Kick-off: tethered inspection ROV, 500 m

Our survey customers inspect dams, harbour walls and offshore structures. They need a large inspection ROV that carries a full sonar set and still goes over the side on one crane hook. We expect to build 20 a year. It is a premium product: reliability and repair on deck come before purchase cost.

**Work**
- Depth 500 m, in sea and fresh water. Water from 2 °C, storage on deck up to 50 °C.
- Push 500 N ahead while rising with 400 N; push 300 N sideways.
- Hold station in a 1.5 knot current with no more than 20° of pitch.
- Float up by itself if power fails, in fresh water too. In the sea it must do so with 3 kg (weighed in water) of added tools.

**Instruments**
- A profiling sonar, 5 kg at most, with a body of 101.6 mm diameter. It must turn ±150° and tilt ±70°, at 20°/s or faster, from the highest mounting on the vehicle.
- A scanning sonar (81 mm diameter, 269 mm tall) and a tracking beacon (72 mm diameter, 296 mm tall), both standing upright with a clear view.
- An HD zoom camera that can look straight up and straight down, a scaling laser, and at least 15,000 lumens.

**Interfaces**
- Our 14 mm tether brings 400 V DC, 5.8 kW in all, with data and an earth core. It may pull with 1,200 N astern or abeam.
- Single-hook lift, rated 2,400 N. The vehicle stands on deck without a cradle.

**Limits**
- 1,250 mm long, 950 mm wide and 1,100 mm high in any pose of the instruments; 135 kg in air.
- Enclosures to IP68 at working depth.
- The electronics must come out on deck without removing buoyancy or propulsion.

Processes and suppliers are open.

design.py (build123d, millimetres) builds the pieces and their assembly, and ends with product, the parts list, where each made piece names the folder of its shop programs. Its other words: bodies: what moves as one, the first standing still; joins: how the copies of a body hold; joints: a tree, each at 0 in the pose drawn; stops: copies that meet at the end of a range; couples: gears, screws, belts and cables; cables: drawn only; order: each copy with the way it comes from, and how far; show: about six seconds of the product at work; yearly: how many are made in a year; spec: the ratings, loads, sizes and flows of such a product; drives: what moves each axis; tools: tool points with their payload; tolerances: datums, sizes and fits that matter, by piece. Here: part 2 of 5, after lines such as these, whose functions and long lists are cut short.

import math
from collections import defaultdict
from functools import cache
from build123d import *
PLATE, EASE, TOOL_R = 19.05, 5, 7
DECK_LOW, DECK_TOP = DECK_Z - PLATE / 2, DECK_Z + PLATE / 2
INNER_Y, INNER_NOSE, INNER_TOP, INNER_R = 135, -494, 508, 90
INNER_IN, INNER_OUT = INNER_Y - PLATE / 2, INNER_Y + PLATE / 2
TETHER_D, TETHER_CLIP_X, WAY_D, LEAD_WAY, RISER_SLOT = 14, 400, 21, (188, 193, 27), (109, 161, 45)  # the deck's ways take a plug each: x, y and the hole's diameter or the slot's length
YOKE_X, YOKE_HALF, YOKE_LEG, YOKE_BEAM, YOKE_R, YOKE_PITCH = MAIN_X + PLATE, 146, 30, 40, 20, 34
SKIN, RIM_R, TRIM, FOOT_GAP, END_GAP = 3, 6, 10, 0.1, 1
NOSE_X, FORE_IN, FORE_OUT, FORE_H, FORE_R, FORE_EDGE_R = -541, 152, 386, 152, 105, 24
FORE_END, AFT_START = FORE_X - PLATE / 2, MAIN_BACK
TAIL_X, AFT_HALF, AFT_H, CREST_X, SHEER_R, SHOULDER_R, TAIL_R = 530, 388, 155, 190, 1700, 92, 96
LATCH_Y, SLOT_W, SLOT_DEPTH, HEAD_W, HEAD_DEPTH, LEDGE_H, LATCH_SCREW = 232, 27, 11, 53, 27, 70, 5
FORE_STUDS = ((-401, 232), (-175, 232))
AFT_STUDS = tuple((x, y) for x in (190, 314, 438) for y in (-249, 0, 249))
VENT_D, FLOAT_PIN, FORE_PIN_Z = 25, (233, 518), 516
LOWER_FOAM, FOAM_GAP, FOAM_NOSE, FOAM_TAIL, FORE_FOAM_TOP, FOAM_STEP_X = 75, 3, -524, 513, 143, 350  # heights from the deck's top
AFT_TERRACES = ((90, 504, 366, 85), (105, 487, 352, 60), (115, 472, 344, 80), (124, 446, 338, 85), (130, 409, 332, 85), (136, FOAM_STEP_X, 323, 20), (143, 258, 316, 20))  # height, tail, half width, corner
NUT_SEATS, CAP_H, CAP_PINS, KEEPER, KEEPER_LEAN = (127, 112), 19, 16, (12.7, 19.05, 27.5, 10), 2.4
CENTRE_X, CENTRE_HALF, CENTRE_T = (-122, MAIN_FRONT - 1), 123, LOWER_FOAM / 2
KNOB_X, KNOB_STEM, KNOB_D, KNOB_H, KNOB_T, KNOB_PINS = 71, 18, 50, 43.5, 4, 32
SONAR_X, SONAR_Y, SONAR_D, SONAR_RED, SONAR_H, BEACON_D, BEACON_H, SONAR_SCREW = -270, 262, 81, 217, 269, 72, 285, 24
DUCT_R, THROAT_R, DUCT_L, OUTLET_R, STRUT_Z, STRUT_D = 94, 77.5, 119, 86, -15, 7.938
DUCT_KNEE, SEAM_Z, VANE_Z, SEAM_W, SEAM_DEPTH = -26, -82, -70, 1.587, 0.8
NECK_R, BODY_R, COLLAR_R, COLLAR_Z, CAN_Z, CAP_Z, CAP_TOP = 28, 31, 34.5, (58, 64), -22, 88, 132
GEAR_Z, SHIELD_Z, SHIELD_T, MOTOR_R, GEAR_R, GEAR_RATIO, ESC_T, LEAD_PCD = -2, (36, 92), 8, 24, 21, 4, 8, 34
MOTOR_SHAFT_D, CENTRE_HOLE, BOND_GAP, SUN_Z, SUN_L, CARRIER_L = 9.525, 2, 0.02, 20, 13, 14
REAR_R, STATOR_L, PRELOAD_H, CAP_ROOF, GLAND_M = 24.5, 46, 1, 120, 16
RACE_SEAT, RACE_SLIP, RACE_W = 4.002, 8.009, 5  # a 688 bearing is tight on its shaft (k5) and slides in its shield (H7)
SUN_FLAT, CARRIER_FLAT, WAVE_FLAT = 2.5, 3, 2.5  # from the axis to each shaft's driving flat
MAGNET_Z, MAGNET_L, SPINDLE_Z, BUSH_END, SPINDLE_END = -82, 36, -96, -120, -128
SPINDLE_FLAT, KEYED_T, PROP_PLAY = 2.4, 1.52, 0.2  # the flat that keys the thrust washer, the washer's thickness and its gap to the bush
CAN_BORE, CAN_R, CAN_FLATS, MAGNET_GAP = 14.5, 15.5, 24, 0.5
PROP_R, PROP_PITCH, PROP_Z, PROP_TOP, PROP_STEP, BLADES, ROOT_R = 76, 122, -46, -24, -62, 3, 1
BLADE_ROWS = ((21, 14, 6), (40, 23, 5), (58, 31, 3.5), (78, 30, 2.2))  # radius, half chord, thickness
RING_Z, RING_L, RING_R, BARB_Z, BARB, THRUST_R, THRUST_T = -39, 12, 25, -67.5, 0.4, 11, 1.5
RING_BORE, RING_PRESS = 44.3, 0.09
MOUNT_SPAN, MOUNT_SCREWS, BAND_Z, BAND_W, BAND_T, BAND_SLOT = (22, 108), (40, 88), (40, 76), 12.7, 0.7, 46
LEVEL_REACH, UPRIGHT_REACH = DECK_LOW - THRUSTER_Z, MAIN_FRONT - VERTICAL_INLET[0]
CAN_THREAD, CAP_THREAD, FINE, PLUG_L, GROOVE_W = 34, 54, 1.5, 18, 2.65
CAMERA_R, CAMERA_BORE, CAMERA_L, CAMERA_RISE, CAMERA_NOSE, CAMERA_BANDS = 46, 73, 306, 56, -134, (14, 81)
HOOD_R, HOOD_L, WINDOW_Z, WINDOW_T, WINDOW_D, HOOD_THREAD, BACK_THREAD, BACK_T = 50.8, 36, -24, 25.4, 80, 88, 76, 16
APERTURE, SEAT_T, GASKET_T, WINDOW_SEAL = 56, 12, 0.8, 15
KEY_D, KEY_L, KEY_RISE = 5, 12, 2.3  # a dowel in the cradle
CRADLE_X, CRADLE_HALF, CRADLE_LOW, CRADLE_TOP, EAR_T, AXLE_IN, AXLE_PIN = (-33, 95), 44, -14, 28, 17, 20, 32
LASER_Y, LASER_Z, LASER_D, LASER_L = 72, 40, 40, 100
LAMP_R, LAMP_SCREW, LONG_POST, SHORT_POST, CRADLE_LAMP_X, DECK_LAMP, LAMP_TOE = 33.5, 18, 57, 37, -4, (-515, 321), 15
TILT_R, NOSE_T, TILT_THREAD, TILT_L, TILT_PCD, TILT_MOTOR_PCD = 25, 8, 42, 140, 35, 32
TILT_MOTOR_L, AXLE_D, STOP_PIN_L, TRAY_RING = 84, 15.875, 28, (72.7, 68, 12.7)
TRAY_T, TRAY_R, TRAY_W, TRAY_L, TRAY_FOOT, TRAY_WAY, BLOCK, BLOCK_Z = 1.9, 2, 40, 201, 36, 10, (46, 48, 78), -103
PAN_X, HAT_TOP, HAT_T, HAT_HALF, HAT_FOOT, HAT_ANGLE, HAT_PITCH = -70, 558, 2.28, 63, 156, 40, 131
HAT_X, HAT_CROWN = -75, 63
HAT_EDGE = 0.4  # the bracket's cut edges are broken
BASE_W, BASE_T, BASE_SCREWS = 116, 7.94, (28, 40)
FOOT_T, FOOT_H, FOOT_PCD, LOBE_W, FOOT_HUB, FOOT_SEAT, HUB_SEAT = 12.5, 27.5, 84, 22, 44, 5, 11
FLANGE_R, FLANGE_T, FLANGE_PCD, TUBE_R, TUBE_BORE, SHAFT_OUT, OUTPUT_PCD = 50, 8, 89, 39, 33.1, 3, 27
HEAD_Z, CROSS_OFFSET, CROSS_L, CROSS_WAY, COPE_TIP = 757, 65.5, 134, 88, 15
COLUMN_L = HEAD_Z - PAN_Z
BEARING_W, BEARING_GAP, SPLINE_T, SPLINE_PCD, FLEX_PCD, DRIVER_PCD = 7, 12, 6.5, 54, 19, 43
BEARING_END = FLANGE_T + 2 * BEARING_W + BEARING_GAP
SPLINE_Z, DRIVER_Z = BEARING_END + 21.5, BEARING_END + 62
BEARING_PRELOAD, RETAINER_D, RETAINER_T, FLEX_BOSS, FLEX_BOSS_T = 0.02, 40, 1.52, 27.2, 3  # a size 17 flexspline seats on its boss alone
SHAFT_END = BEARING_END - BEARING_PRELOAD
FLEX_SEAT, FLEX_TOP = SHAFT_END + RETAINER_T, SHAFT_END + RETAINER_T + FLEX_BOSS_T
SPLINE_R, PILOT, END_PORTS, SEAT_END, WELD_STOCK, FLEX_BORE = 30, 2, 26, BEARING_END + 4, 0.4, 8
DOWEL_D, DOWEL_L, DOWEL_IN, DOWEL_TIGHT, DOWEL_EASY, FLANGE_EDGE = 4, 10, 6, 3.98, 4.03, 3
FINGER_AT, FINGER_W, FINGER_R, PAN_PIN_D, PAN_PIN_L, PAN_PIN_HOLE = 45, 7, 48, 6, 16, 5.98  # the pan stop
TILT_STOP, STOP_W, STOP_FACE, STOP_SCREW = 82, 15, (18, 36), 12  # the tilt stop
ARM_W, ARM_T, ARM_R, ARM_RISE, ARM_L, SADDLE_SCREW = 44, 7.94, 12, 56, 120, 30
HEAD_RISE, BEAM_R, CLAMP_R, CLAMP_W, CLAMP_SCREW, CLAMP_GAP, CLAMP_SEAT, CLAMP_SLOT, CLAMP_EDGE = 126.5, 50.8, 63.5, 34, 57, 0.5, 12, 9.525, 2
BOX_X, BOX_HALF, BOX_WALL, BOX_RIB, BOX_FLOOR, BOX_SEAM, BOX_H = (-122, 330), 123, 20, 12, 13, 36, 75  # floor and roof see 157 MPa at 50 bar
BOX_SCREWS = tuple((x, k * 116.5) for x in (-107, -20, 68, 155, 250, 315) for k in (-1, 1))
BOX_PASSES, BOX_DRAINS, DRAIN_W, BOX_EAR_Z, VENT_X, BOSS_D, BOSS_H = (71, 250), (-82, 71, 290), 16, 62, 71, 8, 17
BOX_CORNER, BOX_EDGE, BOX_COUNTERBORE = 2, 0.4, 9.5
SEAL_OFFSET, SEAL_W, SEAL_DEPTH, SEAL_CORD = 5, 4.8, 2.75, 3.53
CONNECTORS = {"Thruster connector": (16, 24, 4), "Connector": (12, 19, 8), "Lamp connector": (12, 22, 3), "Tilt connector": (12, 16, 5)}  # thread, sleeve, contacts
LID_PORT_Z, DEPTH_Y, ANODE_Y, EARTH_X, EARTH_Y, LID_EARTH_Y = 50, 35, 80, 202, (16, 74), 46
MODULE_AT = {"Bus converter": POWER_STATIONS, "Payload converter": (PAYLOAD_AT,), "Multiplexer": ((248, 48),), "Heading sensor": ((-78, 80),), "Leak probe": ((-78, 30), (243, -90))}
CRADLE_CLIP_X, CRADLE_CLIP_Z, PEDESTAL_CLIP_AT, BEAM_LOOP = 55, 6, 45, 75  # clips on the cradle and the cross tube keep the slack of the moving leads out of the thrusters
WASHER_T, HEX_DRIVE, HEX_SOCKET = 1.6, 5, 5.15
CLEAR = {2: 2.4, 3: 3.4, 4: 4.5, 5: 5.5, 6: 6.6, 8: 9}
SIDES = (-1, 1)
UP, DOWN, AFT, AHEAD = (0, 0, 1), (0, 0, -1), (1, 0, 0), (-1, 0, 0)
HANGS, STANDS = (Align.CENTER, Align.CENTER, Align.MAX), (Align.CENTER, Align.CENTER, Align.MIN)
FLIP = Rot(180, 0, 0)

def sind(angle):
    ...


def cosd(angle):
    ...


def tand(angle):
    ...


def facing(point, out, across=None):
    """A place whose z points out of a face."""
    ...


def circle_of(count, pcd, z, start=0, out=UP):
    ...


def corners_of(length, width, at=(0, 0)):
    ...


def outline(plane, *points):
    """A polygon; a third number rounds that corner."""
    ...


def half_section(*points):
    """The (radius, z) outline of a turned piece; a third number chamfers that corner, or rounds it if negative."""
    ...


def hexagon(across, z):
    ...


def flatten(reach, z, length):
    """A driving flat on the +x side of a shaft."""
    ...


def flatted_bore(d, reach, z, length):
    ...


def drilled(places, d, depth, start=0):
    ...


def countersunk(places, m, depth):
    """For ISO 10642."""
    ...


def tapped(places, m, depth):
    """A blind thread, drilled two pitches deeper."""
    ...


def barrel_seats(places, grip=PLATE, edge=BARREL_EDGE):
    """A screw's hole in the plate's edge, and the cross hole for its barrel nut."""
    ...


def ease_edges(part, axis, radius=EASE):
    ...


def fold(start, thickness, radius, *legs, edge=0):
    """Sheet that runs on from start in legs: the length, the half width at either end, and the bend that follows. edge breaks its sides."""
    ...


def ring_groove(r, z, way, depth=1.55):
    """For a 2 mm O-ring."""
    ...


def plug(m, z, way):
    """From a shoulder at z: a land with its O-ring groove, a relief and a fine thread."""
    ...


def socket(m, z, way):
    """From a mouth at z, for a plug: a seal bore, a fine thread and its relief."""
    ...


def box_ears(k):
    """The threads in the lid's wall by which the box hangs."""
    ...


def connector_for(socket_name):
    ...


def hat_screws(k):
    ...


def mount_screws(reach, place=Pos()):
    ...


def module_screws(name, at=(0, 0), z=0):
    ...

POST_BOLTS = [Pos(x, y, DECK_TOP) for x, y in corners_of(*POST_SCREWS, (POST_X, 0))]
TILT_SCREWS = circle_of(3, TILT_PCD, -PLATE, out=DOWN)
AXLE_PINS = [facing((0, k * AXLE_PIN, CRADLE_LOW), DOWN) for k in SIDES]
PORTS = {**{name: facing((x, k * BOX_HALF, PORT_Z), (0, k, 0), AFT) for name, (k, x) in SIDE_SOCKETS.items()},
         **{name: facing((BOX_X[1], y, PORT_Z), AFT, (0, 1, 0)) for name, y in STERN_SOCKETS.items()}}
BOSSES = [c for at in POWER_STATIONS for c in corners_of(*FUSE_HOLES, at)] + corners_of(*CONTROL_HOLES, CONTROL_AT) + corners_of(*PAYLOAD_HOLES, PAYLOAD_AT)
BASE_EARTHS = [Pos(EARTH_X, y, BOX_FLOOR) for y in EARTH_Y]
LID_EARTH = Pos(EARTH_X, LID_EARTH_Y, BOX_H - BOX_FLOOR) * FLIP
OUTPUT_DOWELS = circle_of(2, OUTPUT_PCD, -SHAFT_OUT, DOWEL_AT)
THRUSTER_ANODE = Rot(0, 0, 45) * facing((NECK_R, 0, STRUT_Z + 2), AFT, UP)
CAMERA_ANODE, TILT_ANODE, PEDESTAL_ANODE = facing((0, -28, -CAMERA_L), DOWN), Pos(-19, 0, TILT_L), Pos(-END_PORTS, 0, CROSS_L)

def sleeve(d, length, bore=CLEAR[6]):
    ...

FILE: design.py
# With 56 litres of foam the vehicle weighs 119 kg and lies level with empty holders; it has 1 kg in hand in fresh water and 4 kg in the sea, for a payload or trim weights.
# Trimmed to rise with 0.5 kg, its centre of buoyancy is 46 mm over its centre of mass in fresh water and 53 in the sea, and it rights itself with up to 54 and 64 N m.
# The level thrusters push 130 mm under the centre of the frontal area: holding station in a sea current of 1.5 knots pitches it 15 degrees, and 20 degrees is 0.9 m/s.
DOME = (NOSE_X + FORE_R + 3, FORE_OUT - FORE_R - 3, FORE_H - FORE_R)
DOME_R, FOAM_END, FOAM_START, BOLT_HOLLOW = FORE_R - SKIN - 2, FORE_END - FOAM_GAP, AFT_START + FOAM_GAP, (28, 12)


def nut_seat(x):
    return NUT_SEATS[x > FOAM_STEP_X]


def keeper_notches(x, ys, top):
    with BuildSketch(Plane.XY.offset(top)) as notches, Locations(*[(x, y) for y in ys]):
        RectangleRounded(28, 42, 10)
    extrude(notches.sketch, LOWER_FOAM - top, mode=Mode.SUBTRACT)


def bulkhead_notches(y, width, depth):
    """In the aft foam's front edge, at y on either side."""
    with BuildSketch() as notches, Locations(*{(FOAM_START, k * y) for k in SIDES}):
        RectangleRounded(2 * depth, width, 10)
    extrude(notches.sketch, AFT_H, mode=Mode.SUBTRACT)


def latch_notches(x, sides):
    with BuildSketch() as notches, Locations(*[(x, k * LATCH_Y) for k in sides]):
        RectangleRounded(2 * (HEAD_DEPTH + 9), HEAD_W + 19, 10)
    extrude(notches.sketch, AFT_H, mode=Mode.SUBTRACT)


def fore_slab(inner, outer, corner, low, top, bore):
    with BuildPart() as slab:
        extrude(outline(Plane.XY.offset(low), (FOAM_NOSE, inner, corner), (FOAM_END, inner), (FOAM_END, outer), (FOAM_NOSE, outer, 95)), top - low)
        latch_notches(NOSE_X, (1,))
        drilled([Pos(x, y, top) for x, y in FORE_STUDS], 10, top)
        drilled([Pos(SONAR_X, SONAR_Y, top)], bore + 2, top)
    return slab.part


@cache
def make_fore_lower_foam():
    return fore_slab(FORE_IN + 9, FORE_OUT - 11, 20, 0, LOWER_FOAM, SONAR_D)


def fore_upper_foam(k):
    x, y, z = DOME
    with BuildPart() as foam:
        with Locations((x - DOME_R, y + DOME_R, z + DOME_R)):
            Box(FORE_END - NOSE_X, FORE_OUT - FORE_IN, FORE_H, align=(Align.MIN, Align.MAX, Align.MAX))
        fillet(foam.edges().filter_by(lambda e: e.distance_to((x - DOME_R, y + DOME_R, z + DOME_R)) < 1), DOME_R)
        add(fore_slab(FORE_IN + 22, FORE_OUT - 15, 10, LOWER_FOAM, FORE_FOAM_TOP, BEACON_D if k > 0 else SONAR_D), mode=Mode.INTERSECT)
        drilled([Pos(x, y, FORE_FOAM_TOP) for x, y in FORE_STUDS], VENT_D, FORE_FOAM_TOP - NUT_SEATS[0])
        keeper_notches(FOAM_END, FLOAT_PIN[:1], FORE_FOAM_TOP)
        if k < 0:
            mirror(about=Plane.XZ, mode=Mode.REPLACE)
    return foam.part


@cache
def make_port_upper_foam():
    return fore_upper_foam(-1)


@cache
def make_starboard_upper_foam():
    return fore_upper_foam(1)


def both_sides(z, *half):
    return outline(Plane.XY.offset(z), *half, *[(x, -y, *r) for x, y, *r in reversed(half)])


@cache
def make_aft_lower_foam():  # notched for the yoke's legs and the vertical thrusters' leads, and hollowed over the tether post's bolts
    with BuildPart() as slab:
        extrude(both_sides(0, (FOAM_START, AFT_HALF - 14), (FOAM_TAIL, AFT_HALF - 14, 100)), LOWER_FOAM)
        bulkhead_notches(YOKE_HALF - YOKE_LEG / 2, YOKE_LEG + 10, PLATE)
        bulkhead_notches(LEAD_WAY[1], LEAD_WAY[2], LEAD_WAY[0] + LEAD_WAY[2] / 2 - FOAM_START)
        drilled([Pos(0, 0, -DECK_TOP) * s * FLIP for s in POST_BOLTS], *BOLT_HOLLOW)
        latch_notches(TAIL_X, SIDES)
        drilled([Pos(x, y, LOWER_FOAM) for x, y in AFT_STUDS], 10, LOWER_FOAM)
    return slab.part


@cache
def make_aft_upper_foam():  # its terraces follow the shell's sheer and shoulders
    top = AFT_TERRACES[-1][0]
    with BuildPart() as slab:
        for level, tail, half, corner in AFT_TERRACES:
            extrude(both_sides(LOWER_FOAM, (FOAM_START, half), (tail, half, corner)), level - LOWER_FOAM)
        latch_notches(TAIL_X, SIDES)
        drilled([Pos(x, y, top) for x, y in AFT_STUDS], 10, top)
        drilled([Pos(x, y, nut_seat(x) + CAP_H) for x, y in AFT_STUDS], VENT_D, CAP_H)
        keeper_notches(FOAM_START, [k * FLOAT_PIN[0] for k in SIDES], top)
        bulkhead_notches(0, 2 * YOKE_HALF + 10, PLATE)
        with Locations((AFT_STUDS[0][0], 0, NUT_SEATS[0])):  # the nearest nut's seat opens into the yoke's notch
            Box(VENT_D, VENT_D, CAP_H, align=(Align.MAX, Align.CENTER, Align.MIN), mode=Mode.SUBTRACT)
    return slab.part


@cache
def make_centre_foam():
    """Two of these fill the bay between the inner plates."""
    with BuildPart() as slab:
        extrude(both_sides(0, *[(x, CENTRE_HALF) for x in CENTRE_X]), CENTRE_T)
        drilled([Pos(KNOB_X, 0, CENTRE_T)], 10, CENTRE_T)
    return slab.part


def foam_knob():
    stem, rim = KNOB_STEM / 2, KNOB_D / 2
    with BuildPart() as knob:
        revolve(half_section((0, 0), (stem, 0, 0.5), (stem, KNOB_H - KNOB_T), (rim, KNOB_H - KNOB_T, 0.5), (rim, KNOB_H, 0.5), (0, KNOB_H)), Axis.Z)
    return knob.part


@cache
def make_foam_knob():
    """It screws onto a stud and holds the centre slabs down."""
    with BuildPart() as knob:
        add(foam_knob())
        drilled([Pos(0, 0, KNOB_H), *circle_of(2, KNOB_PINS, KNOB_H, 100)], 5, KNOB_T)
        tapped([FLIP], 8, 14)
    return knob.part


@cache
def make_cap_nut():
    with BuildPart() as nut:
        revolve(half_section((4, 0), (VENT_D / 2 - 0.6, 0, 0.5), (VENT_D / 2 - 0.6, CAP_H, 0.8), (4, CAP_H)), Axis.Z)  # M8
        drilled(circle_of(2, CAP_PINS, CAP_H, 100), 3, 6)  # for a pin spanner
    return nut.part


@cache
def make_float_keeper():
    """Bonded under a shell's roof, it takes the pin that holds the shell's inner end down."""
    length, width, above, below = KEEPER
    with BuildPart() as keeper:
        with Locations((0, -above, 0)):
            Box(width, above + below, length, align=(Align.CENTER, Align.MIN, Align.MAX))
        drilled([Pos()], CLEAR[8], length)
    return keeper.part


# ======================================================================== Thruster
def thruster_mount(reach):
    edge, relief, (low, high) = BODY_R - 3, COLLAR_R + 1, MOUNT_SPAN
    with BuildPart() as mount:
        extrude(outline(Plane.XZ, (edge, low), (reach, low), (reach, high), (relief, high), (relief, CAP_Z - 3.5, 3.5), (edge, CAP_Z - 3.5),
                        (edge, COLLAR_Z[1] + 2), (relief + 1, COLLAR_Z[1] + 2, 3.5), (relief + 1, COLLAR_Z[0] - 2, 3.5), (edge, COLLAR_Z[0] - 2)), PLATE / 2, both=True)
        with BuildSketch(Plane.XZ), Locations(*[(BAND_SLOT + 3.5, z) for z in BAND_Z]):
            SlotOverall(BAND_W + 8, 7, rotation=90)
        extrude(amount=PLATE, both=True, mode=Mode.SUBTRACT)
        Cylinder(BODY_R, high, align=STANDS, mode=Mode.SUBTRACT)
        barrel_seats(mount_screws(reach))
    return mount.part


@cache
def make_level_mount():
    return thruster_mount(LEVEL_REACH)


@cache
def make_upright_mount():
    return thruster_mount(UPRIGHT_REACH)


def strut_places(r):
    return [facing((r * cosd(a), r * sind(a), STRUT_Z), (cosd(a), sind(a), 0), UP) for a in range(0, 360, 90)]


def duct_radius(z):
    return DUCT_R + (OUTLET_R - DUCT_R) * (DUCT_KNEE - z) / (DUCT_KNEE + DUCT_L)


SEAM_R = duct_radius(SEAM_Z) - SEAM_DEPTH


def duct_shell():
    with BuildPart() as duct:
        revolve(outline(Plane.XZ, (THROAT_R, 0, 10), (DUCT_R, 0, 5), (DUCT_R, DUCT_KNEE, 60), (OUTLET_R, -DUCT_L, 1.5), (OUTLET_R - 4.5, -DUCT_L, 1.5), (THROAT_R, -72, 100)), Axis.Z)
    return duct.part


@cache
def make_duct():
    """A seam runs round the outlet, and four short ones cross it."""
    slope = Plane((duct_radius(VANE_Z) - SEAM_DEPTH, 0, VANE_Z), (OUTLET_R - DUCT_R, 0, -DUCT_L - DUCT_KNEE), (DUCT_L + DUCT_KNEE, 0, OUTLET_R - DUCT_R))
    with BuildPart() as duct:
        add(duct_shell())
        revolve(half_section((SEAM_R, SEAM_Z - SEAM_W / 2), (DUCT_R, SEAM_Z - SEAM_W / 2), (DUCT_R, SEAM_Z + SEAM_W / 2), (SEAM_R, SEAM_Z + SEAM_W / 2)), Axis.Z, mode=Mode.SUBTRACT)
        with BuildSketch(*[Plane(Rot(0, 0, a) * slope.location) for a in range(0, 360, 90)]), Locations((DUCT_L / 4, 0)):
            SlotCenterToCenter(DUCT_L / 2, SEAM_W)
        extrude(amount=3, mode=Mode.SUBTRACT)
        countersunk(strut_places(DUCT_R), 4, DUCT_R - THROAT_R + 1)
    return duct.part


STRUT_L = round(math.sqrt(THROAT_R ** 2 - (STRUT_D / 2 - 0.4) ** 2) - NECK_R - 0.01, 2)


@cache
def make_strut():
    r = STRUT_D / 2
    with BuildPart() as strut:
        revolve(half_section((0, -9), (2.5, -9, 0.5), (2.5, -1.5), (1.9, -1.5), (1.9, 0), (r, 0), (r, STRUT_L, 0.4), (0, STRUT_L)), Axis.Z)  # M5
        tapped([Pos(0, 0, STRUT_L)], 4, 10)
    return strut.part


@cache
def make_thruster_body():
    """Gearbox, end shield and stator slide in cold and are bonded; the rear shield is pressed onto a shoulder of its own."""
    low, top, motor, gear = CAN_Z - PLUG_L, CAP_Z + PLUG_L, MOTOR_R + BOND_GAP, GEAR_R + BOND_GAP
    with BuildPart() as body:
        revolve(half_section(*reversed(plug(CAN_THREAD, CAN_Z, -1)), (NECK_R, CAN_Z, 1), (NECK_R, -4), (BODY_R, 8), (BODY_R, COLLAR_Z[0]), (COLLAR_R, COLLAR_Z[0], -2.5), (COLLAR_R, COLLAR_Z[1], -2.5),
                             (BODY_R, COLLAR_Z[1]), (BODY_R, CAP_Z, 0.4), *plug(CAP_THREAD, CAP_Z, 1),
                             (REAR_R, top, 0.4), (REAR_R, SHIELD_Z[1]), (motor, SHIELD_Z[1]), (motor, SHIELD_Z[0]), (gear, SHIELD_Z[0], 0.6), (gear, GEAR_Z), (8, GEAR_Z), (8, low + 6), (10.995, low + 6), (10.995, low, 0.4)), Axis.Z)
        tapped(strut_places(NECK_R), 5, 10.5)
        tapped([THRUSTER_ANODE], 4, 7.5)
    return body.part


@cache
def make_thruster_cap():
    shoulder, roof, way = CAP_TOP - 12, CAP_ROOF, GLAND_M / 2
    with BuildPart() as cap:
        revolve(half_section(*reversed(socket(CAP_THREAD, CAP_Z, 1)), (COLLAR_R, CAP_Z, 1), (COLLAR_R, shoulder), (13, CAP_TOP), (way, CAP_TOP), (way, roof), (MOTOR_R, roof), (MOTOR_R, CAP_Z + PLUG_L + 0.5)), Axis.Z)  # M16 x 1.5
    return cap.part


CLIP_Z, WASHER_Z = BUSH_END - 4.7, BUSH_END - PROP_PLAY


def coupling_can():  # the wall between the two magnet rings, with the cone and the propeller's spindle
    floor, step = CAN_Z - PLUG_L - 0.5, CAN_Z - PLUG_L - 3
    with BuildPart() as can:
        revolve(half_section(*reversed(socket(CAN_THREAD, CAN_Z, -1)), (22, CAN_Z, 0.4), (22, step, 0.8), (CAN_R, step), (CAN_R, MAGNET_Z - 3), (THRUST_R, SPINDLE_Z), (3.98, SPINDLE_Z), (3.98, WASHER_Z, 0.3),
                             (3, WASHER_Z), (3, CLIP_Z), (2.5, CLIP_Z), (2.5, CLIP_Z - 0.75), (3, CLIP_Z - 0.75), (3, SPINDLE_END, 0.5), (0, SPINDLE_END),
                             (0, MAGNET_Z - 1), (CAN_BORE, MAGNET_Z - 1), (CAN_BORE, floor, 0.4)), Axis.Z)
    return can.part


@cache
def make_coupling_can():
    """A spanner on the cone's flats draws it to 25 N m, with thread locker: seven times what the drive can pass into it."""
    with BuildPart() as can:
        add(coupling_can())
        with Locations(*[Rot(0, 0, a) * Pos(CAN_FLATS / 2, 0, MAGNET_Z - 3) for a in (0, 180)]):
            Box(5, 2 * CAN_R, MAGNET_Z - SPINDLE_Z, align=(Align.MIN, Align.CENTER, Align.MAX), mode=Mode.SUBTRACT)
        flatten(SPINDLE_FLAT, SPINDLE_END, WASHER_Z - SPINDLE_END)
    return can.part


def output_shaft():
    seat, head = CAN_Z - PLUG_L, MAGNET_Z + MAGNET_L
    with BuildPart() as shaft:
        revolve(half_section((0, MAGNET_Z + 0.5), (9.98, MAGNET_Z + 0.5, 0.5), (9.98, head), (12, head), (12, head + 2), (6.5, head + 2), (6.5, seat), (5.005, seat), (5.005, seat + 7, 0.3),
                             (3.98, seat + 7), (3.98, GEAR_Z + 13, 0.5), (0, GEAR_Z + 13)), Axis.Z)
    return shaft.part


@cache
def make_output_shaft():  # of magnetic steel: its head is the inner magnet's back iron
    with BuildPart() as shaft:
        add(output_shaft())
        with Locations((0, 0, GEAR_Z + 13)):
            Cone(0, CENTRE_HOLE * tand(30), CENTRE_HOLE, align=HANGS, mode=Mode.SUBTRACT)
        flatten(CARRIER_FLAT, GEAR_Z + 13 - CARRIER_L, CARRIER_L)
    return shaft.part


SUN_SEAT = (SUN_Z + 3, SUN_Z + SUN_L)


def motor_shaft():
    """Both bearings, of clearance C3, are pressed on by their inner rings before the armature goes in; ahead of the front seat the shaft is relieved."""
    front, back, relief = SHIELD_Z[0] + SHIELD_T, SHIELD_Z[1], RACE_SEAT - 0.2
    with BuildPart() as shaft:
        revolve(half_section((0, SUN_SEAT[0]), (2.98, SUN_SEAT[0], 0.6), (2.98, SUN_SEAT[1]), (relief, SUN_SEAT[1], 0.4), (relief, front - RACE_W - 1), (RACE_SEAT, front - RACE_W), (RACE_SEAT, front),
                             (MOTOR_SHAFT_D / 2, front, 0.2), (MOTOR_SHAFT_D / 2, back, 0.2), (RACE_SEAT, back), (RACE_SEAT, back + RACE_W, 0.4), (0, back + RACE_W)), Axis.Z)
    return shaft.part


@cache
def make_motor_shaft():
    with BuildPart() as shaft:
        add(motor_shaft())
        flatten(SUN_FLAT, SUN_SEAT[0], SUN_SEAT[1] - SUN_SEAT[0])
    return shaft.part


def end_shield(r, edge, depth):
    with BuildPart() as shield:
        revolve(half_section((6.5, 0), (r, 0, edge), (r, SHIELD_T, edge), (RACE_SLIP, SHIELD_T, 0.6), (RACE_SLIP, SHIELD_T - depth), (6.5, SHIELD_T - depth)), Axis.Z)
        drilled(circle_of(4, LEAD_PCD, SHIELD_T, 45), 7, SHIELD_T)  # for the motor's leads, and for a puller
    return shield.part


@cache
def make_end_shield():  # its bearing slides in, and the wave spring at the far end holds it against the lip
    return end_shield(MOTOR_R, 0.6, RACE_W)


@cache
def make_rear_shield():  # its bearing floats against a wave spring
    return end_shield(REAR_R + 0.015, 0.2, RACE_W + PRELOAD_H)


def blade_section(radius, half, thickness, hand):
    rise = hand * half * PROP_PITCH / (2 * math.pi * radius)
    with BuildSketch(Plane.YZ.offset(radius)) as section:
        with BuildLine():
            for k in SIDES:
                ThreePointArc((-half, PROP_Z - rise + k * 0.7), (0, PROP_Z + k * thickness / 2), (half, PROP_Z + rise + k * 0.7))
                Line((k * half, PROP_Z + k * rise - 0.7), (k * half, PROP_Z + k * rise + 0.7))
        make_face()
    return section.sketch


@cache
def bladed_hub(hand, low, top):
    with BuildPart() as blade:
        loft([blade_section(*row, hand) for row in BLADE_ROWS])
        Cylinder(PROP_R, 2 * DUCT_L, mode=Mode.INTERSECT)
    with BuildPart() as hub:
        add([blade.part.rotate(Axis.Z, 360 * n / BLADES) for n in range(BLADES)])
        with Locations((0, 0, low)):
            Cylinder(NECK_R, top - low, rotation=(0, 0, 180 / BLADES), align=STANDS)
        barrel = max(hub.faces().filter_by(GeomType.CYLINDER), key=lambda face: face.area)
        fillet([edge for root in barrel.inner_wires() for edge in root.edges()], ROOT_R)
    return hub.part


@cache
def propeller_ring():
    ring_top, seat = RING_Z + RING_L, MAGNET_Z + MAGNET_L
    with BuildPart() as ring:
        revolve(half_section((RING_R, PROP_TOP, 0.5), (NECK_R, PROP_TOP), (NECK_R, PROP_STEP), (24.04, PROP_STEP), (24.04, BARB_Z), (24 + BARB, BARB_Z), (24 + BARB, BARB_Z - 2), (24.04, BARB_Z - 3.5),
                             (24.04, MAGNET_Z, 0.6), (21.02, MAGNET_Z, 0.4), (21.02, seat), (19, seat), (19, seat + 2),
                             (23, seat + 2), (23, RING_Z), (RING_R, RING_Z), *ring_groove(RING_R, ring_top, 1, -1)[:2], (RING_R + 1, ring_top + 1.1), (RING_R, ring_top + 1.1)), Axis.Z)
    return ring.part


def propeller(hand):
    with BuildPart() as prop:
        add(bladed_hub(hand, PROP_STEP, PROP_TOP))
        Cylinder(NECK_R - 1.5, 2 * DUCT_L, mode=Mode.SUBTRACT)
        add(propeller_ring())
    return prop.part


@cache
def make_right_propeller():
    return propeller(1)


@cache
def make_left_propeller():
    return propeller(-1)


@cache
def make_propeller_hub():
    """It snaps over the barb on the propeller's skirt, and carries the thrust to the spindle both ways."""
    end, seat, groove = BUSH_END + 2, SPINDLE_Z - THRUST_T - 0.1, 24.1 + BARB
    with BuildPart() as hub:
        revolve(half_section((24, PROP_STEP, 0.6), (NECK_R, PROP_STEP), (NECK_R, MAGNET_Z), (22, end + 4), (17, end), (6, end, 0.4), (6, seat), (THRUST_R - 0.05, seat), (THRUST_R - 0.05, seat + 0.9), (THRUST_R + 1.5, seat + 0.9),
                             (CAN_R + 1.5, MAGNET_Z - 4), (CAN_R + 1.5, MAGNET_Z), (24, MAGNET_Z), (24, BARB_Z - 3.7), (groove, BARB_Z - 3.7), (groove, BARB_Z + 0.05), (24, BARB_Z + 0.05)), Axis.Z)
    return hub.part


@cache
def make_bearing_ring():  # its bore allows for the press fit and for swelling in water
    with BuildPart() as ring:
        revolve(half_section((RING_BORE / 2, 0, 0.5), (RING_R + RING_PRESS / 2, 0, 0.6), (RING_R + RING_PRESS / 2, RING_L, 0.3), (RING_BORE / 2, RING_L, 0.5)), Axis.Z)
    return ring.part


@cache
def make_thrust_washer():  # the bush runs on it astern; the spindle's flat keeps it from turning the E-clip in its groove
    with BuildPart() as washer:
        Cylinder(9, KEYED_T, align=STANDS)
        flatted_bore(6.2, SPINDLE_FLAT + 0.1, 0, KEYED_T)
    return washer.part


@cache
def make_clip_retainer():  # its recess keeps the E-clip from springing off
    with BuildPart() as retainer:
        revolve(half_section((3.1, 0, 0.2), (7.9, 0, 0.3), (7.9, 2.3), (5.9, 2.3), (5.9, 2), (3.1, 2)), Axis.Z)
    return retainer.part


# ======================================================================== Camera: z runs forward from the hood's mouth
CAMERA_BACK = BACK_T - CAMERA_L
TRAY_SEAT = CAMERA_BACK + PLUG_L
SEAT_Z = WINDOW_Z - WINDOW_T - GASKET_T - SEAT_T
TRAY_Y = -BLOCK[1] / 2
TRAY_SCREWS = [Pos(n * 13, 0, TRAY_SEAT + TRAY_T) for n in SIDES]
BLOCK_SCREWS = [facing((0, TRAY_Y - TRAY_T, BLOCK_Z + n * 22), (0, -1, 0)) for n in SIDES]


@cache
def make_camera_tube():
    """The cradle's dowel stands in a groove under the aft band: the tube can be rolled level, but cannot slide."""
    r, seat, key = HOOD_THREAD / 2, SEAT_Z, CAMERA_NOSE - CAMERA_BANDS[1]
    groove = [(CAMERA_R - depth, key + k * (KEY_D / 2 + 0.15)) for depth, k in ((0, 1), (KEY_RISE + 0.2, 1), (KEY_RISE + 0.2, -1), (0, -1))]
    with BuildPart() as tube:
        revolve(half_section((WINDOW_D / 2 + 0.1, WINDOW_Z, 0.8), (r, WINDOW_Z, 1), (r, -HOOD_L + 2), (r - 1.2, -HOOD_L + 2), (r - 1.2, -HOOD_L - 0.5), (CAMERA_R, -HOOD_L - 0.5), *groove, (CAMERA_R, CAMERA_BACK, 0.5),
                             *socket(BACK_THREAD, CAMERA_BACK, 1), (CAMERA_BORE / 2, TRAY_SEAT + 0.5), (CAMERA_BORE / 2, seat), (WINDOW_D / 2 + 0.1, seat)), Axis.Z)
    return tube.part


@cache
def make_camera_hood():
    r = HOOD_THREAD / 2
    with BuildPart() as hood:
        revolve(half_section((43, 0, 1), (HOOD_R, 0, 1.5), (HOOD_R, -HOOD_L, 1.5), (r, -HOOD_L), (r, WINDOW_Z - 2.5), (r + 0.5, WINDOW_Z - 2.5), (r + 0.5, WINDOW_Z), (32, WINDOW_Z), (32, WINDOW_Z + 4, 1), (43, WINDOW_Z + 4)), Axis.Z)
    return hood.part


@cache
def make_camera_window():
    """A flat port, 1.43 times its aperture across and 0.45 times as thick: at 50 bar it bears 11 MPa on its gasket and bends with 8."""
    r = WINDOW_D / 2
    with BuildPart() as window:
        revolve(half_section((0, 0), (r, 0, 0.5), *ring_groove(r, WINDOW_SEAL, 1, 1.5), (r, WINDOW_T, 0.5), (0, WINDOW_T)), Axis.Z)
    return window.part


@cache
def make_window_seat():
    with BuildPart() as seat:
        revolve(half_section((APERTURE / 2, 0, 0.5), (WINDOW_D / 2 + 0.05, 0, 0.4), (WINDOW_D / 2 + 0.05, SEAT_T, 0.3), (APERTURE / 2, SEAT_T, -0.8)), Axis.Z)
    return seat.part


@cache
def make_camera_back():
    with BuildPart() as back:
        revolve(half_section((6, -CAMERA_L), (CAMERA_R, -CAMERA_L, 2), (CAMERA_R, CAMERA_BACK, 0.5), *plug(BACK_THREAD, CAMERA_BACK, 1), (7, TRAY_SEAT), (7, CAMERA_BACK - 2), (6, CAMERA_BACK - 2)), Axis.Z)  # M12 x 1.5
        tapped([Pos(0, 0, -TRAY_T) * s for s in TRAY_SCREWS], 4, 8)
        tapped([CAMERA_ANODE], 4, 7.5)
    return back.part


@cache
def make_camera_tray():
    with BuildPart() as tray:
        extrude(outline(Plane.YZ, (TRAY_Y - TRAY_T + TRAY_FOOT, TRAY_SEAT), (TRAY_Y - TRAY_T, TRAY_SEAT, TRAY_R + TRAY_T), (TRAY_Y - TRAY_T, TRAY_SEAT + TRAY_L), (TRAY_Y, TRAY_SEAT + TRAY_L),
                        (TRAY_Y, TRAY_SEAT + TRAY_T, TRAY_R), (TRAY_Y - TRAY_T + TRAY_FOOT, TRAY_SEAT + TRAY_T)), TRAY_W / 2, both=True)
        drilled(TRAY_SCREWS, CLEAR[4], TRAY_T)
        drilled([Pos(0, 0, TRAY_SEAT + TRAY_T)], TRAY_WAY, TRAY_T)
        drilled(BLOCK_SCREWS, CLEAR[3], TRAY_T)
    return tray.part


RING_SINK = 0.7
RING_SCREW = facing((0, RING_SINK - TRAY_RING[0] / 2, BLOCK_SCREWS[1].position.Z), (0, -1, 0))


@cache
def make_tray_ring():  # it carries the tray's front end in the tube's bore, right under the camera block
    outside, inside, width = TRAY_RING
    with BuildSketch() as window:
        Circle(inside / 2)
        split(bisect_by=Plane.XZ.offset(TRAY_T - TRAY_Y), keep=Keep.BOTTOM)
        fillet(window.vertices().group_by(Axis.Y)[0], 3.5)
    with BuildPart() as guide:
        with BuildSketch(Plane.XY.offset(RING_SCREW.position.Z)):
            Circle(outside / 2)
            add(window.sketch, mode=Mode.SUBTRACT)
        extrude(amount=width / 2, both=True)
        drilled([RING_SCREW], CLEAR[3], 12)
        with Locations(RING_SCREW * Pos(0, 0, RING_SINK)):
            Cone(1.5, 3.36 + RING_SINK, 1.86 + RING_SINK, align=HANGS, mode=Mode.SUBTRACT)  # ISO 10642 M3
    return guide.part


CRADLE_LAMP_SCREW = Pos(CRADLE_LAMP_X, 0, 2)

CRADLE_KEY = Pos(CAMERA_BANDS[1], 0, CAMERA_RISE - CAMERA_R + KEY_RISE)
CRADLE_CLIP = facing((CRADLE_CLIP_X, -CRADLE_HALF, CRADLE_CLIP_Z), (0, -1, 0), UP)


@cache
def make_cradle():
    (front, back), ear = CRADLE_X, LASER_Y + 14
    with BuildPart() as cradle:
        extrude(outline(Plane.XY.offset(CRADLE_LOW), (front, -CRADLE_HALF), (back, -CRADLE_HALF), (back, CRADLE_HALF), (front + EAR_T, CRADLE_HALF, TOOL_R), (front + EAR_T, ear), (front, ear)), CRADLE_TOP - CRADLE_LOW)
        with Locations((front, LASER_Y, CRADLE_TOP)):
            Box(EAR_T, 28, LASER_Z + 10 - CRADLE_TOP, align=(Align.MIN, Align.CENTER, Align.MIN))
        with Locations((0, 0, CAMERA_RISE)):
            Cylinder(CAMERA_R, 3 * back, rotation=(0, 90, 0), mode=Mode.SUBTRACT)
        drilled([facing((0, k * CRADLE_HALF, 0), (0, k, 0)) for k in SIDES], 12, CRADLE_HALF - AXLE_IN + 1)
        countersunk(AXLE_PINS, 4, -CRADLE_LOW + 13)
        drilled([facing((front + EAR_T, LASER_Y, LASER_Z), AFT)], CLEAR[6], EAR_T)
        drilled([CRADLE_KEY], KEY_D, KEY_L)
        drilled([CRADLE_LAMP_SCREW], CLEAR[6], -2 * CRADLE_LOW)
        drilled([CRADLE_LAMP_SCREW * Pos(0, 0, 12)], 12.5, 12)
        tapped([CRADLE_CLIP], 4, 15)
    return cradle.part


AXLE_COLLAR, AXLE_PLAY = INNER_IN - 1, 0.4  # the drive axle's collar lies on its bush; all the end play is at the stub axle
STOP_PIN = facing((AXLE_D / 2, 0, AXLE_COLLAR - 3), AFT)  # it meets the heads of the tilt drive's two lower screws
CAMERA_STOP = 120 - math.degrees(math.asin((DOWEL_D + 7) / TILT_PCD))


def axle(collar, *far_end):
    """z is the distance from the vehicle's centre line."""
    with BuildPart() as shaft:
        revolve(half_section((0, AXLE_IN), (5.98, AXLE_IN, 0.6), (5.98, CRADLE_HALF + 0.5), (AXLE_D / 2, CRADLE_HALF + 0.5, 0.4), (AXLE_D / 2, collar, 0.4), (5.98, collar), *far_end), Axis.Z)
        with Locations((0, 0, AXLE_PIN)):
            Cylinder(2, 13, rotation=(0, 90, 0), mode=Mode.SUBTRACT)  # M4
    return shaft.part


@cache
def make_stub_axle():
    return axle(AXLE_COLLAR - AXLE_PLAY, (5.98, INNER_OUT - 1, 0.6), (0, INNER_OUT - 1))


TILT_FACE = NOSE_T + PLUG_L
AXLE_SEALS = (INNER_OUT - 2, INNER_OUT + 4)
AXLE_END, SOCKET_DEPTH = INNER_OUT + TILT_FACE - 1, 8


def turned_drive_axle():
    floor = AXLE_END - SOCKET_DEPTH - 2
    return axle(AXLE_COLLAR, *[p for z in AXLE_SEALS for p in ring_groove(5.98, z, 1, 1.48)], (5.98, AXLE_END, 0.6), (HEX_DRIVE / 2, AXLE_END), (HEX_DRIVE / 2, floor), (0, floor))


@cache
def make_drive_axle():
    """Its socket takes the gearmotor's hexagon at any size of the lot; a removable retaining compound fills the play, so that the camera has no backlash there.
    It cures with the collar held on the bush, which then takes the sea's thrust on the axle and keeps it off the gearmotor."""
    with BuildPart() as shaft:
        add(turned_drive_axle())
        extrude(hexagon(HEX_SOCKET, AXLE_END), -SOCKET_DEPTH, mode=Mode.SUBTRACT)
        drilled([STOP_PIN], DOWEL_TIGHT, AXLE_D)
    return shaft.part


@cache
def make_tilt_nose():
    with BuildPart() as nose:
        revolve(half_section((7, -PLATE, 0.3), (WAY_D / 2 - 0.08, -PLATE, 0.6), (WAY_D / 2 - 0.08, 0), (TILT_R, 0, 0.6), (TILT_R, NOSE_T, 0.4), *plug(TILT_THREAD, NOSE_T, 1),
                             (6.1, TILT_FACE, 0.5), (6.1, 10 - PLATE), (7, 10 - PLATE)), Axis.Z)
        tapped([s * Pos(0, 0, -PLATE) for s in TILT_SCREWS], 4, 7.2)
        tapped(circle_of(2, TILT_MOTOR_PCD, TILT_FACE, 90), 3, 6)
    return nose.part


@cache
def make_tilt_can():
    with BuildPart() as can:
        revolve(half_section(*reversed(socket(TILT_THREAD, NOSE_T, 1)), (TILT_R, NOSE_T, 0.4), (TILT_R, TILT_L, 2), (6, TILT_L), (6, TILT_L - 12), (19.5, TILT_L - 12), (19.5, TILT_FACE + 0.5)), Axis.Z)  # M12 x 1.5
        tapped([TILT_ANODE], 4, 7.5)
    return can.part


@cache
def make_long_lamp_post():
    return sleeve(15.875, LONG_POST)


@cache
def make_short_lamp_post():
    return sleeve(15.875, SHORT_POST)


# ======================================================================== Pedestal
HAT_R, HAT_DROP = HAT_T, HAT_TOP - HAT_T - INNER_TOP
HAT_SLOPE = (HAT_DROP - (2 * HAT_R + HAT_T) * (1 - cosd(HAT_ANGLE))) / sind(HAT_ANGLE)
HAT_FLANGE = INNER_OUT - HAT_CROWN - (2 * HAT_R + HAT_T) * sind(HAT_ANGLE) - HAT_SLOPE * cosd(HAT_ANGLE)
BASE_SPOTS = corners_of(2 * BASE_SCREWS[0], 2 * BASE_SCREWS[1])


@cache
def make_pedestal_bracket():
    """A hat of sheet; z = 0 is the underside of its crown."""
    with BuildPart() as hat:
        fold(Plane.XY, HAT_T, HAT_R, (HAT_CROWN, HAT_HALF, HAT_HALF, -HAT_ANGLE), (HAT_SLOPE, HAT_HALF, HAT_FOOT, HAT_ANGLE), (HAT_FLANGE, HAT_FOOT, HAT_FOOT, 0), edge=HAT_EDGE)
        chamfer(hat.faces().sort_by(Axis.Y)[-1].edges().filter_by(Axis.X), HAT_EDGE)
        mirror(about=Plane.XZ)
        drilled([Pos(x + PAN_X - HAT_X, y, HAT_T) for x, y in BASE_SPOTS], CLEAR[6], HAT_T)
        drilled([Pos(-HAT_X, 0, HAT_T - HAT_TOP) * s for k in SIDES for s in hat_screws(k)], CLEAR[6], HAT_T)
    return hat.part


@cache
def make_base_plate():
    with BuildPart() as plate:
        with BuildSketch():
            RectangleRounded(BASE_W, BASE_W, 2)
            Circle(18, mode=Mode.SUBTRACT)  # a key reaches the pan shaft's screws
        extrude(amount=BASE_T)
        drilled([Pos(x, y, BASE_T) for x, y in BASE_SPOTS] + circle_of(4, FOOT_PCD, BASE_T), 6, BASE_T)  # M6
    return plate.part


@cache
def make_pedestal_foot():
    tip = (FOOT_PCD + LOBE_W) / 2
    with BuildPart() as foot:
        with BuildSketch() as cross:
            for turn in (0, 90):
                SlotCenterToCenter(FOOT_PCD, LOBE_W, rotation=turn)
            add(outline(Plane.XY, (0, 0), (tip, 0), (tip, tip, 40), (0, tip)))  # a web under the stop finger
            fillet([v for v in cross.vertices() if Vector(v).length < LOBE_W], 22)
        extrude(amount=FOOT_T)
        with BuildSketch() as hub:
            Circle(FOOT_HUB / 2 - 1)
            with Locations(Rot(0, 0, FINGER_AT)):  # the pan cap's pin meets it either way round
                Rectangle(FINGER_R, FINGER_W, align=(Align.MIN, Align.CENTER))
            fillet(hub.vertices().sort_by_distance((FOOT_HUB / 2 * cosd(FINGER_AT), FOOT_HUB / 2 * sind(FINGER_AT), 0))[:2], TOOL_R)
        extrude(amount=FOOT_H)
        drilled([Pos(0, 0, FOOT_H + SHAFT_OUT) * s for s in OUTPUT_DOWELS], DOWEL_EASY, DOWEL_L - DOWEL_IN + 1)
        drilled(circle_of(4, FOOT_PCD, FOOT_T), CLEAR[6], FOOT_T)
        drilled(circle_of(4, FOOT_PCD, FOOT_T), 11, FOOT_T - FOOT_SEAT)
        drilled(circle_of(4, OUTPUT_PCD, 0, out=DOWN), CLEAR[5], FOOT_H)
        drilled(circle_of(4, OUTPUT_PCD, 0, out=DOWN), 10, HUB_SEAT)
    return foot.part


def flanged_tube(*far_end, stock=0):
    face = FLANGE_T - stock
    return half_section((TUBE_BORE - stock, face, 0.8 + 2 * stock), (FLANGE_R, face, 0.5 + stock), (FLANGE_R, 2 * FLANGE_T, -FLANGE_EDGE), (TUBE_R, 2 * FLANGE_T), *far_end)


@cache
def make_column():
    with BuildPart() as column:
        revolve(flanged_tube((TUBE_R, COLUMN_L - COPE_TIP), (TUBE_BORE, COLUMN_L - COPE_TIP)), Axis.Z)
        with Locations((0, 0, COLUMN_L)):
            Cylinder(TUBE_R, 3 * TUBE_R, rotation=(90, 0, 0), mode=Mode.SUBTRACT)
        drilled(circle_of(6, FLANGE_PCD, FLANGE_T, 30, DOWN), 3, FLANGE_T)  # M3
    return column.part


def turned_cross_tube(stock):
    """With stock on the flange and in the cap's seat, as it goes to the welder."""
    bore = TUBE_BORE - WELD_STOCK
    seat = () if stock else ((bore, SEAT_END), (TUBE_BORE, SEAT_END))
    with BuildPart() as tube:
        revolve(flanged_tube((TUBE_R, CROSS_L, 2), (6, CROSS_L), (6, CROSS_L - 12), (bore, CROSS_L - 12), *seat, stock=stock), Axis.Z)  # M12 x 1.5, for the compensator
    return tube.part


PEDESTAL_GLAND, BLEED_SCREW = Pos(END_PORTS, 0, CROSS_L), Pos(0, -END_PORTS, CROSS_L)
PEDESTAL_CLIP = Rot(0, 0, PEDESTAL_CLIP_AT) * Pos(END_PORTS, 0, CROSS_L)


@cache
def make_cross_tube():
    """Its flange and seat are cut after welding, square to the column's flange."""
    with BuildPart() as tube:
        add(turned_cross_tube(0))
        drilled(circle_of(6, FLANGE_PCD, FLANGE_T, 30, DOWN), 3, FLANGE_T)  # M3
        drilled([facing((0, TUBE_R, CROSS_WAY), (0, 1, 0))], 19, 9)  # leads, oil and air pass to and from the column
        drilled([PEDESTAL_GLAND], 12, 12)  # M12 x 1.5
        drilled([BLEED_SCREW], 5, 12)  # M5
        tapped([PEDESTAL_ANODE, PEDESTAL_CLIP], 4, 7.5)
    return tube.part


PAN_PIN = Rot(0, 0, FINGER_AT + 180) * Pos(FLANGE_PCD / 2, 0, FLANGE_T)
PAN_STOP = 180 - math.degrees(math.asin((PAN_PIN_D + FINGER_W) / FLANGE_PCD))


@cache
def make_drive_cap():
    spigot = TUBE_BORE - 0.05
    with BuildPart() as cap:
        revolve(half_section((20.1, 0, 0.4), (FLANGE_R, 0, -1.5), (FLANGE_R, FLANGE_T, 0.5), (spigot, FLANGE_T), *ring_groove(spigot, FLANGE_T + 2, 1), (spigot, BEARING_END + PILOT, 0.8),
                             (SPLINE_R + 1.01, BEARING_END + PILOT, 0.3), (SPLINE_R + 1.01, BEARING_END), (23.495, BEARING_END, 0.4), (23.495, FLANGE_T), (21.2, FLANGE_T), (21.2, FLANGE_T - 1), (20.1, FLANGE_T - 1), *ring_groove(20.1, 5, -1, -1.5)), Axis.Z)
        countersunk(circle_of(6, FLANGE_PCD, 0, 30, DOWN), 3, FLANGE_T)
        tapped(circle_of(6, SPLINE_PCD, BEARING_END), 3, 7)
        drilled([PAN_PIN], PAN_PIN_HOLE, FLANGE_T)  # for the pan's stop pin; on the tilt cartridge it lies behind the arm
    return cap.part


@cache
def make_drive_shaft():
    with BuildPart() as shaft:
        revolve(half_section((0, -SHAFT_OUT), (20, -SHAFT_OUT, 0.8), (20, FLANGE_T, 0.3), (17.505, FLANGE_T), (17.505, SHAFT_END, 0.5),
                             (FLEX_BORE / 2 - 0.008, SHAFT_END), (FLEX_BORE / 2 - 0.008, FLEX_TOP, 0.5), (0, FLEX_TOP)), Axis.Z)  # the spigot centres the flexspline
        tapped(circle_of(4, OUTPUT_PCD, -SHAFT_OUT, out=DOWN), 5, 9.5)
        tapped(circle_of(6, FLEX_PCD, SHAFT_END), 5, 9)
        drilled([s * FLIP for s in OUTPUT_DOWELS], DOWEL_TIGHT, DOWEL_IN + 1)
    return shaft.part


@cache
def make_outer_spacer():  # the two spacers set the output bearings 19 apart
    return sleeve(46.9, BEARING_GAP, 41.2)


@cache
def make_inner_spacer():  # it is a little shorter, so that the retainer preloads the bearings
    return sleeve(40.2, BEARING_GAP - BEARING_PRELOAD, 35.1)


@cache
def make_bearing_retainer():  # under the flexspline's boss, it clamps the inner rings and leaves the cup's diaphragm free
    with BuildPart() as retainer:
        Cylinder(RETAINER_D / 2, RETAINER_T, align=STANDS)
        Hole(FLEX_BORE / 2 + 0.25)
        drilled(circle_of(6, FLEX_PCD, RETAINER_T), CLEAR[5], RETAINER_T)
    return retainer.part


@cache
def make_spline_spacer():  # it centres the circular spline on the cap, and its lip keeps the output bearings in
    with BuildPart() as spacer:
        revolve(half_section((21.6, BEARING_END), (SPLINE_R + 1, BEARING_END, 0.5), (SPLINE_R + 1, BEARING_END + PILOT + 1), (SPLINE_R + 2, BEARING_END + PILOT + 1),
                             (SPLINE_R + 2, SPLINE_Z + PILOT, 0.4), (SPLINE_R + 0.01, SPLINE_Z + PILOT, 0.3), (SPLINE_R + 0.01, SPLINE_Z), (23, SPLINE_Z, 0.4), (23, BEARING_END + 2), (21.6, BEARING_END + 2)), Axis.Z)
        drilled(circle_of(6, SPLINE_PCD, SPLINE_Z), CLEAR[3], SPLINE_Z - BEARING_END)
    return spacer.part


MOTOR_Z = SPLINE_Z + SPLINE_T
ROTOR_SEAT = MOTOR_Z + 12.5


@cache
def make_motor_holder():
    with BuildPart() as holder:
        revolve(half_section((22, MOTOR_Z), (SPLINE_R + 0.01, MOTOR_Z), (SPLINE_R + 0.01, MOTOR_Z - PILOT, 0.3), (SPLINE_R + 2, MOTOR_Z - PILOT, 0.4), (SPLINE_R + 2, MOTOR_Z + 6, 0.5),
                             (24, MOTOR_Z + 6), (24, DRIVER_Z, 0.3), (19.02, DRIVER_Z, 0.4), (19.02, ROTOR_SEAT + 2.5), (17, ROTOR_SEAT + 2.5), (17, ROTOR_SEAT),
                             (7.995, ROTOR_SEAT, 0.3), (7.995, ROTOR_SEAT - 10), (6.5, ROTOR_SEAT - 10), (6.5, MOTOR_Z + 1), (22, MOTOR_Z + 1)), Axis.Z)
        drilled(circle_of(6, SPLINE_PCD, MOTOR_Z + 6), CLEAR[3], 6)
        tapped(circle_of(2, DRIVER_PCD, DRIVER_Z, 45), 2, 5.2)
    return holder.part


def rotor_shaft():
    end = DRIVER_Z - 2
    with BuildPart() as shaft:
        revolve(half_section((0, SPLINE_Z), (3.015, SPLINE_Z, 0.4), (3.015, MOTOR_Z), (4.004, MOTOR_Z, 0.3), (4.004, ROTOR_SEAT), (5, ROTOR_SEAT, 0.2), (5, end, 0.4), (3.05, end), (3.05, end - 2), (0, end - 2)), Axis.Z)
    return shaft.part


@cache
def make_rotor_shaft():
    with BuildPart() as shaft:
        add(rotor_shaft())
        flatten(WAVE_FLAT, SPLINE_Z, SPLINE_T)
    return shaft.part


ARM_Y = -CROSS_OFFSET - SHAFT_OUT
ARM_TOP = ARM_RISE + ARM_T
ARM_SCREWS = [facing((0, ARM_Y - ARM_T, 0), (0, -1, 0), AFT) * s for s in circle_of(4, OUTPUT_PCD, 0)]
SADDLE_SCREWS = [facing((0, k * SADDLE_SCREW, ARM_RISE), DOWN) for k in SIDES]
STOP_SCREWS = [Pos(k * STOP_SCREW, 0, ARM_TOP) for k in SIDES]
CROSS_PLACE = facing((0, -CROSS_OFFSET, 0), (0, 1, 0), AFT)


@cache
def make_tilt_arm():
    """About the tilt axis."""
    with BuildPart() as arm:
        extrude(outline(Plane.YZ, (ARM_Y, 0), (ARM_Y, ARM_RISE, ARM_R), (ARM_Y + ARM_L, ARM_RISE), (ARM_Y + ARM_L, ARM_TOP), (ARM_Y - ARM_T, ARM_TOP, ARM_R + ARM_T), (ARM_Y - ARM_T, 0)), ARM_W / 2, both=True)
        with Locations(facing((0, ARM_Y, 0), (0, -1, 0))):
            Cylinder(ARM_W / 2, ARM_T, align=STANDS)
        drilled(ARM_SCREWS, CLEAR[5], ARM_T)
        countersunk(SADDLE_SCREWS, 6, ARM_T)
        countersunk(STOP_SCREWS, 5, ARM_T)
        drilled([CROSS_PLACE * s for s in OUTPUT_DOWELS], DOWEL_EASY, DOWEL_L - DOWEL_IN + 1)
    return arm.part


@cache
def make_tilt_stop():  # it hangs under the arm, astride the cross tube; either horn lands flat on the column
    root, tip = [(TUBE_R * cosd(TILT_STOP) + drop * sind(TILT_STOP), TUBE_R * sind(TILT_STOP) - drop * cosd(TILT_STOP)) for drop in STOP_FACE]
    with BuildPart() as stop:
        with BuildSketch(Plane.XZ):
            with BuildLine():
                RadiusArc((0, math.hypot(*root)), root, math.hypot(*root))
                Polyline(root, tip, (tip[0], tip[1] + 7), (ARM_W / 2, ARM_RISE), (0, ARM_RISE), (0, math.hypot(*root)))
            make_face()
            mirror(about=Plane.YZ)
        extrude(amount=STOP_W / 2, both=True)
        tapped([s * Pos(0, 0, -ARM_T) for s in STOP_SCREWS], 5, 9.5)
    return stop.part


@cache
def make_sonar_saddle():
    """About the sonar's axis."""
    low = ARM_TOP - HEAD_RISE
    with BuildPart() as saddle:
        extrude(outline(Plane.YZ, (-CLAMP_R, -CLAMP_GAP), (-CLAMP_R, low, 3), (CLAMP_R, low, 3), (CLAMP_R, -CLAMP_GAP)), CLAMP_W / 2, both=True)
        Cylinder(BEAM_R, CLAMP_W, rotation=(0, 90, 0), mode=Mode.SUBTRACT)
        ease_edges(saddle, Axis.X, CLAMP_EDGE)
        tapped([Pos(0, k * CLAMP_SCREW, -CLAMP_GAP) for k in SIDES], 4, 9)
        tapped([facing((0, k * SADDLE_SCREW, low), DOWN) for k in SIDES], 6, 10)
    return saddle.part


@cache
def make_sonar_clamp():
    with BuildPart() as clamp:
        with BuildSketch(Plane.YZ):
            Circle(CLAMP_R)
            Circle(BEAM_R, mode=Mode.SUBTRACT)
        extrude(amount=CLAMP_W / 2, both=True)
        split(bisect_by=Plane.XY.offset(CLAMP_GAP))
        ease_edges(clamp, Axis.X, CLAMP_EDGE)
        drilled([Pos(0, k * CLAMP_SCREW, CLAMP_R) for k in SIDES], CLEAR[4], CLAMP_R)
        with BuildSketch(Plane.XY.offset(CLAMP_SEAT)), Locations(*[(0, k * (CLAMP_SCREW + 5)) for k in SIDES]):
            SlotCenterToCenter(10, CLAMP_SLOT, rotation=90)
        extrude(amount=CLAMP_R, mode=Mode.SUBTRACT)
    return clamp.part


# ======================================================================== Electronics box
BOX_MID, BOX_L = sum(BOX_X) / 2, BOX_X[1] - BOX_X[0]


def bays(z):
    width = BOX_HALF - BOX_WALL - BOX_RIB / 2
    with BuildSketch(Plane.XY.offset(z)) as pockets:
        with Locations(*[(BOX_MID, k * (BOX_RIB + width) / 2) for k in SIDES]):
            RectangleRounded(BOX_L - 2 * BOX_WALL, width, 10)
    return pockets.sketch


def seal_line(grow, z):
    with BuildSketch(Plane.XY.offset(z)) as line, Locations((BOX_MID, 0)):
        RectangleRounded(BOX_L + 2 * (SEAL_OFFSET + grow - BOX_WALL), 2 * (BOX_HALF - BOX_WALL + SEAL_OFFSET + grow), 10 + SEAL_OFFSET + grow)
    return line.sketch


@cache
def make_box_base():
    with BuildPart() as base:
        with Locations((BOX_MID, 0)):
            Box(BOX_L, 2 * BOX_HALF, BOX_SEAM, align=STANDS)
        fillet(base.edges().filter_by(Axis.Z), BOX_CORNER)
        chamfer(base.edges().filter_by(Plane.XY), BOX_EDGE)
        extrude(bays(BOX_FLOOR), BOX_SEAM, mode=Mode.SUBTRACT)
        with Locations(*[(x, 0, BOX_FLOOR) for x in BOX_DRAINS]):  # water from either bay reaches both leak probes
            Box(DRAIN_W, BOX_RIB + 2, BOX_SEAM, align=STANDS, mode=Mode.SUBTRACT)
        extrude(seal_line(SEAL_W / 2, BOX_SEAM) - seal_line(-SEAL_W / 2, BOX_SEAM), -SEAL_DEPTH, mode=Mode.SUBTRACT)
        with Locations(*[(x, y, BOX_FLOOR) for x, y in BOSSES]):
            Cylinder(BOSS_D / 2, BOSS_H, align=STANDS)
        tapped([Pos(x, y, BOX_FLOOR + BOSS_H) for x, y in BOSSES], 3, 7.5)
        tapped([s for name, spots in MODULE_AT.items() for at in spots for s in module_screws(name, at, BOX_FLOOR)], 3, 6)
        tapped(BASE_EARTHS, 4, 6.5)  # for the earth core and the lid's bonding wire; the seats are masked from the anodising
        under = [facing((x, y, 0), DOWN) for x, y in BOX_SCREWS]
        drilled(under, CLEAR[5], BOX_SEAM)
        drilled(under, BOX_COUNTERBORE, 6)
        chamfer([edge for mouth in base.faces().sort_by(Axis.Z)[0].inner_wires() for edge in mouth.edges()], BOX_EDGE)
        for name, port in PORTS.items():
            drilled([port], GLAND_M if name == "tether" else CONNECTORS[connector_for(name)][0], BOX_WALL + 1)  # M16 x 1.5 and M12 x 1.5 bulkhead connectors
    return base.part


ANODES = [facing((BOX_X[1], k * ANODE_Y, LID_PORT_Z + 4), AFT) for k in SIDES]
DEPTH_PORT = facing((BOX_X[1], DEPTH_Y, LID_PORT_Z), AFT, (0, 1, 0))


@cache
def make_box_lid():
    with BuildPart() as lid:
        with Locations((BOX_MID, 0, BOX_SEAM)):
            Box(BOX_L, 2 * BOX_HALF, BOX_H - BOX_SEAM, align=STANDS)
        fillet(lid.edges().filter_by(Axis.Z), BOX_CORNER)
        chamfer(lid.edges().filter_by(Plane.XY), BOX_EDGE)
        extrude(bays(BOX_SEAM), BOX_H - BOX_SEAM - BOX_FLOOR, mode=Mode.SUBTRACT)
        with Locations(*[(x, 0, BOX_SEAM) for x in BOX_PASSES]):  # wires cross the rib
            Box(40, BOX_RIB + 2, BOX_H - BOX_SEAM - BOX_FLOOR, align=STANDS, mode=Mode.SUBTRACT)
        tapped([facing((x, y, BOX_SEAM), DOWN) for x, y in BOX_SCREWS], 5, 11.5)
        tapped(box_ears(-1) + box_ears(1), 6, 13)
        tapped([LID_EARTH], 4, 6.5)  # for the bonding wire; the seat is masked from the anodising
        tapped(ANODES, 6, 12)
        drilled([Pos(VENT_X, 0, BOX_H)], 12, BOX_FLOOR)  # M12 x 1.5
        drilled([DEPTH_PORT], 12, BOX_WALL)  # M12 x 1.5
    return lid.part
